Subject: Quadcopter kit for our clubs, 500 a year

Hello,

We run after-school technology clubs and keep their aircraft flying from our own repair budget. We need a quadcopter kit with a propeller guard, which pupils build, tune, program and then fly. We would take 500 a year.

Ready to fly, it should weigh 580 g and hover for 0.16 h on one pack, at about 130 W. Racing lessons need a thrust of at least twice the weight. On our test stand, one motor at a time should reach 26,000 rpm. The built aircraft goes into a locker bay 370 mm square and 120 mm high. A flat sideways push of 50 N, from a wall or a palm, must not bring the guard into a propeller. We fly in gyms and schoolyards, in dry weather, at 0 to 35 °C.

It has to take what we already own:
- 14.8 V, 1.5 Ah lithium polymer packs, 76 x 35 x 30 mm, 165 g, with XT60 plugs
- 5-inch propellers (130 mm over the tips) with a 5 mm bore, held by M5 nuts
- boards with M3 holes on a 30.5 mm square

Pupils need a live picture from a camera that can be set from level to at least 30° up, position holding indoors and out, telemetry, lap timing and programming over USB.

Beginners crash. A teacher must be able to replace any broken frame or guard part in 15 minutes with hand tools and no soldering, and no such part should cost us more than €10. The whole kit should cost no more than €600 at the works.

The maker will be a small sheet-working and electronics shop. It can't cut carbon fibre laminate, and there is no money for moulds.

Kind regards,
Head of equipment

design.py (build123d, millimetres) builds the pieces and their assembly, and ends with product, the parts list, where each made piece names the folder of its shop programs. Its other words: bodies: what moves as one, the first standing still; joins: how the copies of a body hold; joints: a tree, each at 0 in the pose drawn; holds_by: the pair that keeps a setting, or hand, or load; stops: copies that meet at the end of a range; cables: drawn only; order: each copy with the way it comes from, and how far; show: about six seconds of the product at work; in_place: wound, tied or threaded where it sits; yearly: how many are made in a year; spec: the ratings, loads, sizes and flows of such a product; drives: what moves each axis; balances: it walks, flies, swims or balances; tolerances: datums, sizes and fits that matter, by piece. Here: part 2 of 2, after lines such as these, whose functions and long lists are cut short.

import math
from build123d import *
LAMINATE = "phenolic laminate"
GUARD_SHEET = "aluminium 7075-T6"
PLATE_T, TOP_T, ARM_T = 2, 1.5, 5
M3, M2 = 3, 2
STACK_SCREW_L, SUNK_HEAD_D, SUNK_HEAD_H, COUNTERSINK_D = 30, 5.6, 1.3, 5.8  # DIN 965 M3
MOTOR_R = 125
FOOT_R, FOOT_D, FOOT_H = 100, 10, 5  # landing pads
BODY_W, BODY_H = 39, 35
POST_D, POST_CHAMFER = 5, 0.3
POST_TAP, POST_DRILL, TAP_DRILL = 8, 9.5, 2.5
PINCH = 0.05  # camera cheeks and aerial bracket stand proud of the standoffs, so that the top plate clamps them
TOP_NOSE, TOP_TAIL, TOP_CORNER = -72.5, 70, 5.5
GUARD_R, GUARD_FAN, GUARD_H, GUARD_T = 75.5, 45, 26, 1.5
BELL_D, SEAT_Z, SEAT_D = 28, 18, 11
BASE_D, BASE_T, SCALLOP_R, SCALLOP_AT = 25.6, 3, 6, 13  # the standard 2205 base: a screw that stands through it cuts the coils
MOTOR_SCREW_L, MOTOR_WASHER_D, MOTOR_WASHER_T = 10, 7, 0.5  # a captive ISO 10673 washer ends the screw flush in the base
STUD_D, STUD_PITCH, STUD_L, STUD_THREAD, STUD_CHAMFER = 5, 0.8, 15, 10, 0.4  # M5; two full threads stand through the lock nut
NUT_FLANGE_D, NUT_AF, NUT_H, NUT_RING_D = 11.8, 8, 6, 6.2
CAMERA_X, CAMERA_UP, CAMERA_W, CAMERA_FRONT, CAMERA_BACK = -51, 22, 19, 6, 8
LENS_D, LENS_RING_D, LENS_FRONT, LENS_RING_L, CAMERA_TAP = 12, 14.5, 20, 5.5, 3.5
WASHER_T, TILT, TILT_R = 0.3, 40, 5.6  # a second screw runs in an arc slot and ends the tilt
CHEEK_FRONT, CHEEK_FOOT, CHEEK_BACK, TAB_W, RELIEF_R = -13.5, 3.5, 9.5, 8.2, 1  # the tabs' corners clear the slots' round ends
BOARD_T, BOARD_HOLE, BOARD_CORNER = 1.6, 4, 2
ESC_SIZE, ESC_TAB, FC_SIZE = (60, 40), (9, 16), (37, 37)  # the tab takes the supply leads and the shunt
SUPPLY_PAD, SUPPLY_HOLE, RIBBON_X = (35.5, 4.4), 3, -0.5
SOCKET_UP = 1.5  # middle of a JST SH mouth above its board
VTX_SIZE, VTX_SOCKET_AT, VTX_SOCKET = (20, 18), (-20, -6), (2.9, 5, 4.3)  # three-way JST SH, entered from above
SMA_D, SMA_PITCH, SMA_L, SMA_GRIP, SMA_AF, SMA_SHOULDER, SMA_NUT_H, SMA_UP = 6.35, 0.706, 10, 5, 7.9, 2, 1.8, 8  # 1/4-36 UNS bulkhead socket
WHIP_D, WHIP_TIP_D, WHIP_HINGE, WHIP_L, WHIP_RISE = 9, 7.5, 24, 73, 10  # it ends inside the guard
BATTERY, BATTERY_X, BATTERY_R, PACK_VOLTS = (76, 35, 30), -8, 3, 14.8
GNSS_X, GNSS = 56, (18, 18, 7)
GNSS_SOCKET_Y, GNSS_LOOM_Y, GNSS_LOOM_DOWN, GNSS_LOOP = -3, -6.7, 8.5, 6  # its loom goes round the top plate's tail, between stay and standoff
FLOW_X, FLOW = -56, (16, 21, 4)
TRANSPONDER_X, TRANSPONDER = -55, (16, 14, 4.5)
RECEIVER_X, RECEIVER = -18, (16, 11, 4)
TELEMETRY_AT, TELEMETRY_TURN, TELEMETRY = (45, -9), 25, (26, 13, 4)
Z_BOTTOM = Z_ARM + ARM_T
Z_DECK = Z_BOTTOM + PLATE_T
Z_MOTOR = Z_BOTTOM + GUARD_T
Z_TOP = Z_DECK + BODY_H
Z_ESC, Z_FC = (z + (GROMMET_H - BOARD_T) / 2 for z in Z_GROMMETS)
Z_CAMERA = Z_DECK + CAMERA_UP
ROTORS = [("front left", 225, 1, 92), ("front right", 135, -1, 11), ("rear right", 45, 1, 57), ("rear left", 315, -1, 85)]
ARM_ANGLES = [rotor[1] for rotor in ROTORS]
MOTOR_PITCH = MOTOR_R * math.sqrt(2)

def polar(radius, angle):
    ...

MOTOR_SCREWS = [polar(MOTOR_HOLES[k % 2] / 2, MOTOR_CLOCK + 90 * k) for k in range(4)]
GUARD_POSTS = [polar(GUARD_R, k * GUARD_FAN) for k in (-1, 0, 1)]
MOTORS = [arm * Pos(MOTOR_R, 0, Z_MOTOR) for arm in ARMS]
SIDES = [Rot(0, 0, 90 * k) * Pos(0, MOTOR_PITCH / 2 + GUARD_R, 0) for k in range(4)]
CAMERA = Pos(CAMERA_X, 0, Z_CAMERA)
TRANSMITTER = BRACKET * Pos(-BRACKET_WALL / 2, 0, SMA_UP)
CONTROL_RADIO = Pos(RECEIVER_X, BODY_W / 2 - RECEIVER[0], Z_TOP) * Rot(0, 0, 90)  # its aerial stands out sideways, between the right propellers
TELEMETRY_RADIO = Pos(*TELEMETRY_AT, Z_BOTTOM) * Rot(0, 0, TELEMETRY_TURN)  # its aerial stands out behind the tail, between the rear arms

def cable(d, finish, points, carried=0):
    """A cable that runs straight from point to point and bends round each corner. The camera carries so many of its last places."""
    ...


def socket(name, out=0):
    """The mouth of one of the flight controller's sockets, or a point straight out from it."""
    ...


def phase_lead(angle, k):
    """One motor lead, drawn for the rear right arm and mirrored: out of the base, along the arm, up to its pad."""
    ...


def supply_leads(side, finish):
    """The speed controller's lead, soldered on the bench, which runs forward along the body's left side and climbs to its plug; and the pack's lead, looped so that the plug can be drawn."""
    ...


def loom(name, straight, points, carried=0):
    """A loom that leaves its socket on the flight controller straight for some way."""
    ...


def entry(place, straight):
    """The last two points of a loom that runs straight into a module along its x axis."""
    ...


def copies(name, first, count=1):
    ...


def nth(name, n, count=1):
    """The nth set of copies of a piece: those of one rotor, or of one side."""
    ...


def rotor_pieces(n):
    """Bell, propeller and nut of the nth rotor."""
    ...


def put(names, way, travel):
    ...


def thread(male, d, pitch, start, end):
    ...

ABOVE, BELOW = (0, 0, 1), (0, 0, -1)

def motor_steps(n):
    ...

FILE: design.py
def rail_steps(side):
    """A lower rail comes up with its two screws through it, which find the corners' holes; the posts are spun onto them."""
    x, y, _ = SIDES[side - 1].position
    ends = [(motor * Pos(*end)).position for motor in MOTORS for end in GUARD_POSTS]
    posts = [n for n, end in enumerate(ends, 1) if math.hypot(end.X - x, end.Y - y) < MOTOR_PITCH / 2 + 1]
    steps = [{"put": nth("Guard rail", side)}, put([f"Guard screw-{n}" for n in posts], BELOW, 12)]
    return [{"group": f"rail {side}", "steps": steps}, put([f"@rail {side}"], BELOW, 12), put([f"Guard post-{n}" for n in posts], ABOVE, 10)]


def board_steps(name, tier):
    steps = [{"put": [f"{name}-1"]}, put(nth("Grommet", tier, 4), ABOVE, 10)]
    return [put(nth("Stack spacer", tier, 4), ABOVE, 30), {"group": name, "steps": steps}, put([f"@{name}"], ABOVE, 45)]


def carbon(folder):
    return {"folder": folder, "material": LAMINATE, "finish": "#232426 plastic"}


def guard_piece(folder):
    return {"folder": folder, "material": GUARD_SHEET, "finish": "black anodised"}


def post_piece(folder, length):
    return {"folder": folder, "material": "aluminium 6061-T6", "finish": "black anodised",
            "threads": [thread(False, M3, 0.5, (0, 0, 0), (0, 0, POST_TAP)), thread(False, M3, 0.5, (0, 0, length), (0, 0, length - POST_TAP))]}


def unit(name, material, finish, grams, **more):
    return {"bought": name, "material": material, "finish": finish, "grams": grams, **more}


MOTOR = f"brushless outrunner motor 2205, 2300 KV, 16.8 V, 27 A, balanced, shaft M5 x {STUD_L}, sold in pairs with right-hand and left-hand thread"
PROPELLER = "three-blade propeller 5.1 x 2.8 inch, 5 mm bore, polycarbonate, balanced"
FPV_CAMERA = "FPV camera, 19 mm case, 1080p, 5 V 0.2 A"
PROP_NUT = "flanged nylon-insert lock nut M5, low, aluminium"
STUD = [thread(True, STUD_D, STUD_PITCH, (0, 0, SEAT_Z + STUD_L), (0, 0, SEAT_Z + STUD_L - STUD_THREAD))]
NUT_THREAD = [thread(False, STUD_D, STUD_PITCH, (0, 0, 0), (0, 0, NUT_H))]
MIDDLE_POSTS = (2, 5, 8, 11)
FOUR = (1, 2, 3, 4)

product = {
    "name": "Educational quadcopter drone with propeller guard",
    "yearly": 500,
    "balances": True,
    "pieces": {
        "Bottom plate": carbon("bottom_plate"),
        "Clamp plate": carbon("clamp_plate"),
        "Nut plate": carbon("nut_plate"),
        "Top plate": carbon("top_plate"),
        "Arm": carbon("arm"),
        "Camera cheek": carbon("camera_cheek"),
        "Guard corner": guard_piece("guard_corner"),
        "Guard arc": guard_piece("guard_arc"),
        "Guard rail": guard_piece("guard_rail"),
        "Body standoff": post_piece("body_standoff", BODY_H),
        "Guard post": post_piece("guard_post", GUARD_H),
        "Aerial bracket": {"folder": "aerial_bracket", "material": "PA12", "finish": "black plastic"},
        "Speed controller board": {"folder": "speed_controller", "material": "FR4", "finish": "black plastic"},
        "Flight controller board": {"folder": "flight_controller", "material": "FR4", "finish": "black plastic"},
        "Battery pad": {"folder": "battery_pad", "material": "rubber EPDM", "finish": "black rubber"},
        "Motor base": unit(MOTOR, "aluminium 7075", "black anodised", 4.1, threads=[thread(False, M3, 0.5, (x, y, 0), (x, y, BASE_T)) for x, y in MOTOR_SCREWS]),
        "Stator core": unit(MOTOR, "electrical steel", "dark grey paint", 7.7),
        "Stator winding": unit(MOTOR, "copper", "copper", 4.5),
        # Each propeller's drag tightens its nut: right-hand threads and bright nuts turn anticlockwise, left-hand threads and black nuts clockwise
        "Motor bell CCW": unit(MOTOR, "aluminium and steel", "black anodised", 12.8, threads=STUD),
        "Motor bell CW": unit(MOTOR, "aluminium and steel", "black anodised", 12.8, threads=STUD),
        "Propeller CCW": unit(f"{PROPELLER}, anticlockwise", "PC", "#45a8ec translucent plastic", 3.8),
        "Propeller CW": unit(f"{PROPELLER}, clockwise", "PC", "#45a8ec translucent plastic", 3.8),
        "Bright propeller nut": unit(f"{PROP_NUT}, right-hand thread", "aluminium", "chrome", 0.8, threads=NUT_THREAD),
        "Black propeller nut": unit(f"{PROP_NUT}, left-hand thread", "aluminium", "black anodised", 0.8, threads=NUT_THREAD),
        # Screws that go into posts and motor bases take medium threadlocker
        "Body screw": {"bought": "ISO7380 M3x8", "finish": "stainless steel"},
        "Guard screw": {"bought": "ISO7380 M3x8", "finish": "stainless steel"},
        "Motor screw": unit(f"button head screw M3 x {MOTOR_SCREW_L} with captive washer {MOTOR_WASHER_D} x {MOTOR_WASHER_T}, hexagon socket, stainless A2", "stainless steel", "stainless steel", 0.88,
                            threads=[thread(True, M3, 0.5, (0, 0, 0), (0, 0, MOTOR_WASHER_T - MOTOR_SCREW_L))]),
        "Arm screw": {"bought": "ISO7380 M3x14", "finish": "stainless steel"},
        "Stack screw": unit(f"countersunk screw M3 x {STACK_SCREW_L}, head to DIN 965, hexagon socket", "steel", "blackened steel", 1.4,
                            threads=[thread(True, M3, 0.5, (0, 0, -SUNK_HEAD_H), (0, 0, -STACK_SCREW_L))]),
        "Camera screw": {"bought": "ISO4762 M2x5", "finish": "blackened steel"},
        "Arm nut": {"bought": "ISO10511 M3", "finish": "blackened steel"},
        "Stack nut": {"bought": "ISO10511 M3", "finish": "blackened steel"},
        "Camera washer": {"bought": "NYLON M2"},
        "Landing pad": unit(f"self-adhesive rubber foot {FOOT_D} x {FOOT_H}, 1.5 kg", "polyurethane", "black rubber", 0.35),
        "Stack spacer": unit("round spacer M3 x 2, bore 3.2, outside 6, nylon", "pa6", "black plastic", 0.046),
        "Grommet": unit("silicone damping grommet M3, 6 high, for a 4 mm board hole", "silicone", "black rubber", 0.12),
        "Aerial nut": unit("thin panel nut 1/4-36, hexagon 7.9, 1.8 thick, brass", "brass", "nickel", 0.39, threads=[thread(False, SMA_D, SMA_PITCH, (0, 0, 0), (0, 0, SMA_NUT_H))]),
        "Cable tie": unit("cable tie 2.5 x 100, nylon, 80 N", "pa66", "black plastic", 0.3, flexible=True),
        "Lead tie": unit("cable tie 2.5 x 100, nylon, 80 N", "pa66", "black plastic", 0.3, flexible=True),
        # The camera's threads are brass inserts, drawn as part of the case
        "Camera": unit(FPV_CAMERA, "ABS", "#b3202c plastic", 5,
                       threads=[thread(False, M2, 0.4, (x, side * CAMERA_W / 2, 0), (x, side * (CAMERA_W / 2 - CAMERA_TAP), 0)) for side in (1, -1) for x in (0, TILT_R)]),
        "Camera lens": unit(FPV_CAMERA, "aluminium and glass", "black plastic", 3),
        "Video transmitter": unit("video transmitter module 5.8 GHz, 7 to 26 V, 0.2 A, SMA bulkhead socket", "FR4", "black plastic", 7,
                                  threads=[thread(True, SMA_D, SMA_PITCH, (SMA_L, 0, 0), (1, 0, 0))]),
        "Video aerial": unit(f"hinged whip antenna 5.8 GHz, SMA, {WHIP_HINGE + WHIP_L} long", "ABS", "#1e211f plastic", 8,
                             threads=[thread(False, SMA_D, SMA_PITCH, (0, 0, 0), (0, 0, SMA_GRIP))]),
        "Control receiver": unit("radio control receiver module 2.4 GHz with sleeve antenna, 5 V 0.1 A", "FR4", "black plastic", 2),
        "Telemetry radio": unit("telemetry radio module 433 MHz with helical antenna, 5 V 0.1 A", "FR4", "black plastic", 4),
        "GNSS receiver": unit("GPS and GLONASS receiver module with compass 18 x 18, 5 V 0.05 A", "FR4", "#8a7a66 plastic", 5),
        "Flow and range sensor": unit("optical flow and laser rangefinder sensor module, 5 V 0.04 A", "ABS", "black plastic", 2),
        "Lap transponder": unit("infrared lap timing transponder module, 5 V 0.03 A", "FR4", "black plastic", 1.5),
        "Supply plug": unit("XT60 male connector, 60 A", "PA6 and brass", "black plastic", 4),
        "Battery plug": unit("XT60 female connector, 60 A", "PA6 and brass", "black plastic", 3.5),
        # A flight pack has no fuse or cut-off; the flight controller watches its voltage. The balance lead for its bench charger is left out
        "Battery": unit("lithium polymer battery pack 4S, 14.8 V, 1.5 Ah, 75 C", "lithium polymer", "#1b1b1d plastic", 165),
        "Battery strap": unit("hook and loop battery strap 20 x 200", "fabric", "black fabric", 3, flexible=True),
    },
    "bodies": {
        "frame": ["Bottom plate-1"],
        **{f"{name} rotor": rotor_pieces(n) for n, (name, *_) in zip(FOUR, ROTORS)},
        "camera": ["Camera-1", "Camera lens-1", *copies("Camera screw", 1, 4), *copies("Camera washer", 1, 4)],
    },
    "joins": [
        *[[f"Cable tie-{n}", f"Arm-{n}", "tie"] for n in FOUR],
        *[[f"Landing pad-{n}", f"Arm-{n}", "glue"] for n in FOUR],
        ["Lead tie-1", "Body standoff-4", "tie"],
        # The five modules sit on double-sided foam tape and peel off again
        ["Control receiver-1", "Top plate-1", "glue"], ["GNSS receiver-1", "Top plate-1", "glue"], ["Telemetry radio-1", "Bottom plate-1", "glue"],
        ["Flow and range sensor-1", "Bottom plate-1", "glue"], ["Lap transponder-1", "Bottom plate-1", "glue"],
        ["Battery pad-1", "Top plate-1", "glue"],
        # Epoxy, kept off the threads, holds the nut plate and the inner arm nuts
        ["Nut plate-1", "Bottom plate-1", "glue"], *[[f"Arm nut-{n}", "Bottom plate-1", "glue"] for n in FOUR],
        ["Battery plug-1", "Supply plug-1", "press"],  # the slit pins spring into their sockets, and a hand pulls them apart
        ["Battery strap-1", "Top plate-1", "tie"], ["Battery strap-1", "Battery-1", "tie"],  # drawn tight and closed by hook and loop
    ],
    "joints": [
        *[{"name": name, "type": "hinge", "on": "frame", "moves": f"{name} rotor", "at": [*polar(MOTOR_R, angle), Z_MOTOR], "axis": [0, 0, sense]} for name, angle, sense, _ in ROTORS],
        {"name": "camera tilt", "type": "hinge", "on": "frame", "moves": "camera", "at": [CAMERA_X, 0, Z_CAMERA], "axis": [0, 1, 0], "range": [0, TILT],
         "holds_by": ["Camera washer-1", "Camera cheek-1"]},
    ],
    "stops": [{"joint": "camera tilt", "at": end, "between": ["Camera screw-2", "Camera cheek-1"]} for end in (0, TILT)],
    # 2300 rpm/V is 4.15 mN m an ampere: 10 A rated, 26 A at the peak; 26,000 rpm under load on a full pack
    "drives": [{"joint": name, "by": [f"Stator core-{n}", rotor_pieces(n)[0]], "rated": 0.04, "peak": 0.11, "speed": 156000, "brake": False} for n, (name, *_) in zip(FOUR, ROTORS)],
    # Rails: VBAT 14.8 V (16.8 full) from the pack through the XT60, 10 A hovering, 45 A at most, on 12 AWG leads
    #        the flight controller reads the speed controller's shunt and holds the throttle to those 45 A, which give 2.7 times the weight in thrust
    #        a thermistor between the bridges reports over the DShot lines and lowers that limit, from 45 A at 90 °C to 12 A at 110 °C
    #        5 V, 2 A from the flight controller's converter; 4.5 V from that rail or from USB, through a diode each, for the GNSS and the 3.3 V, 0.6 A regulator
    #        10 V (gates) and 3.3 V, 0.1 A each, on the speed controller
    # Motors: one bridge of the speed controller each, 26 A at the peak, three 20 AWG leads; commutation by back-EMF, no encoder, no brake
    # Speed controller to flight controller: seven-way ribbon with VBAT, ground, four DShot lines and the pack's current
    # On 5 V, one four-way JST SH loom each: receiver (UART 1), telemetry (UART 3), flow and range sensor (UART 5), camera, transponder
    # On 4.5 V, on the only six-way socket: GNSS (UART 2) with compass (I2C), which shares the barometer's bus and so runs on USB too
    # On VBAT: video transmitter, on the only three-way socket, which no 5 V plug enters. Gyro (SPI) and barometer (I2C) are on the flight controller
    # Stop: the arming switch of the hand transmitter or the receiver's failsafe cuts all four bridges; the XT60 isolates
    "cables": [
        *[phase_lead(angle, k) for angle in ARM_ANGLES for k in range(3)],
        *supply_leads(1, "red rubber"), *supply_leads(-1, "black rubber"),
        cable(1, "black rubber", [socket("esc"), socket("esc", 5.5), *entry(Pos(RIBBON_X, ESC_SIZE[1] / 2, Z_ESC + BOARD_T + SOCKET_UP) * Rot(0, 0, -90), 4)]),
        # The camera's loom has a loop for the whole tilt
        loom("camera", 6, [(-28, -9, Z_CAMERA + 8), (-31, 4, Z_CAMERA + 8), *entry(CAMERA * Pos(CAMERA_BACK, 0, -3) * Rot(0, 0, 180), 8)], 4),
        loom("flow", 17, entry(Pos(FLOW_X + FLOW[0] / 2, 7, Z_BOTTOM - 2.5) * Rot(0, 0, 180), 12)),
        loom("transponder", 10, entry(Pos(TRANSPONDER_X + TRANSPONDER[0] / 2, 0, Z_DECK + 2.3) * Rot(0, 0, 180), 7)),
        loom("receiver", 9, [(-28, -16, Z_FC + 8), *entry(CONTROL_RADIO * Pos(0, 0, -RECEIVER[2] / 2), 13)]),
        loom("telemetry", 6, [(24.5, -12, Z_FC + 7), (45, -12, Z_FC + 2), (50, -26, Z_BOTTOM - 3), *entry(TELEMETRY_RADIO * Pos(0, 0, -TELEMETRY[2] / 2), 10)]),
        loom("gnss", 7, [(32, -2, Z_TOP - GNSS_LOOM_DOWN), *[(x, GNSS_LOOM_Y, Z_TOP - GNSS_LOOM_DOWN) for x in (GNSS_X, TOP_TAIL + GNSS_LOOP)],
                         *[(x, GNSS_SOCKET_Y, Z_TOP + TOP_T + SOCKET_UP) for x in (TOP_TAIL + GNSS_LOOP, GNSS_X + GNSS[0] / 2)]]),
        loom("video", 10, entry(TRANSMITTER * Pos(*VTX_SOCKET_AT, VTX_SOCKET[2]) * Rot(0, 90, 0), 7)),
    ],
    "order": [
        {"put": ["Clamp plate-1"]},
        put(copies("Arm screw", 5, 4), BELOW, 20),  # the outer ones stand up as pins for the arms and the deck
        put(copies("Arm", 1, 4), ABOVE, 15),
        {"group": "deck", "steps": [
            {"put": ["Bottom plate-1"]}, put(copies("Stack screw", 1, 4), BELOW, 35), put(copies("Stack nut", 1, 4), ABOVE, 30),
            put(copies("Body screw", 9, 8), BELOW, 12), put(copies("Body standoff", 1, 8), ABOVE, 10),
            put(["Nut plate-1"], ABOVE, 10), put(copies("Arm nut", 1, 4), ABOVE, 10)]},
        put(["@deck"], ABOVE, 15),
        put(copies("Arm nut", 5, 4), ABOVE, 40),
        put(copies("Arm screw", 1, 4), BELOW, 20),  # the inner ones find their nuts held in the nut plate
        *[step for n in FOUR for step in motor_steps(n)],
        *board_steps("Speed controller board", 1),
        *board_steps("Flight controller board", 2),
        put(copies("Stack nut", 5, 4), ABOVE, 10),
        put(["Supply plug-1"], ABOVE, 10),
        {"group": "tail", "steps": [{"put": ["Aerial bracket-1"]}, put(["Video transmitter-1"], (-1, 0, 0), 15), put(["Aerial nut-1"], (1, 0, 0), 10)]},
        put(["@tail"], ABOVE, 40),
        put(["Video aerial-1"], (1, 0, 0), 15),
        put(["Lap transponder-1"], ABOVE, 40),
        put(["Telemetry radio-1", "Flow and range sensor-1", *copies("Landing pad", 1, 4)], BELOW, 15),
        {"put": [*copies("Cable tie", 1, 4), "Lead tie-1"], "in_place": "tied"},
        {"group": "camera mount", "steps": [
            {"put": ["Camera-1", "Camera lens-1"]},
            *[put(nth(piece, n, count), (0, side, 0), 10) for n, side in ((1, 1), (2, -1)) for piece, count in (("Camera washer", 2), ("Camera cheek", 1), ("Camera screw", 2))]]},
        put(["@camera mount"], ABOVE, 45),
        {"group": "roof", "steps": [{"put": ["Top plate-1"]}, put(["Control receiver-1"], BELOW, 10), put(["Battery pad-1"], ABOVE, 10)]},
        put(["@roof"], ABOVE, 10),
        put(copies("Body screw", 1, 8), ABOVE, 12),
        put(["GNSS receiver-1"], ABOVE, 10),
        *[step for side in FOUR for step in rail_steps(side)],
        put([f"Guard screw-{n}" for n in MIDDLE_POSTS], BELOW, 12),
        put([f"Guard post-{n}" for n in MIDDLE_POSTS], ABOVE, 10),
        put(copies("Guard arc", 1, 4), ABOVE, 10),
        put(copies("Guard rail", 5, 4), ABOVE, 10),
        put(copies("Guard screw", 13, 12), ABOVE, 12),
        put([rotor_pieces(n)[1] for n in FOUR], ABOVE, 20),
        put([rotor_pieces(n)[2] for n in FOUR], ABOVE, 10),
        put(["Battery-1"], ABOVE, 15),
        {"put": ["Battery strap-1"], "in_place": "threaded"},
        put(["Battery plug-1"], ABOVE, 12),
    ],
    "show": [
        {"move": {"camera tilt": 30}, "seconds": 1},
        {"move": {name: 360 for name, *_ in ROTORS}, "seconds": 1.2},
        {"move": {name: 3600 for name, *_ in ROTORS}, "seconds": 3, "steady": True},
        {"move": {"camera tilt": 0, **{name: 3960 for name, *_ in ROTORS}}, "seconds": 1},
    ],
    "tolerances": {
        "Camera cheek": {"datums": [[CHEEK_FRONT + 1, 0, PLATE_T / 2]], "features": [{"at": [CHEEK_FRONT + 1, BODY_H + PINCH, PLATE_T / 2], "place": 0.03}]},
        "Body standoff": {"datums": [[(POST_D + M3) / 4, 0, 0]], "features": [{"at": [(POST_D + M3) / 4, 0, BODY_H], "place": 0.02}]},
    },
    "spec": {"grams": 580, "volts": PACK_VOLTS, "watts": 130, "run_hours": 0.16, "rpm": 26000,
             "mates": [["Bottom plate-1", "holes 30.5"], ["Motor bell CCW-1", "M5"]]},
}
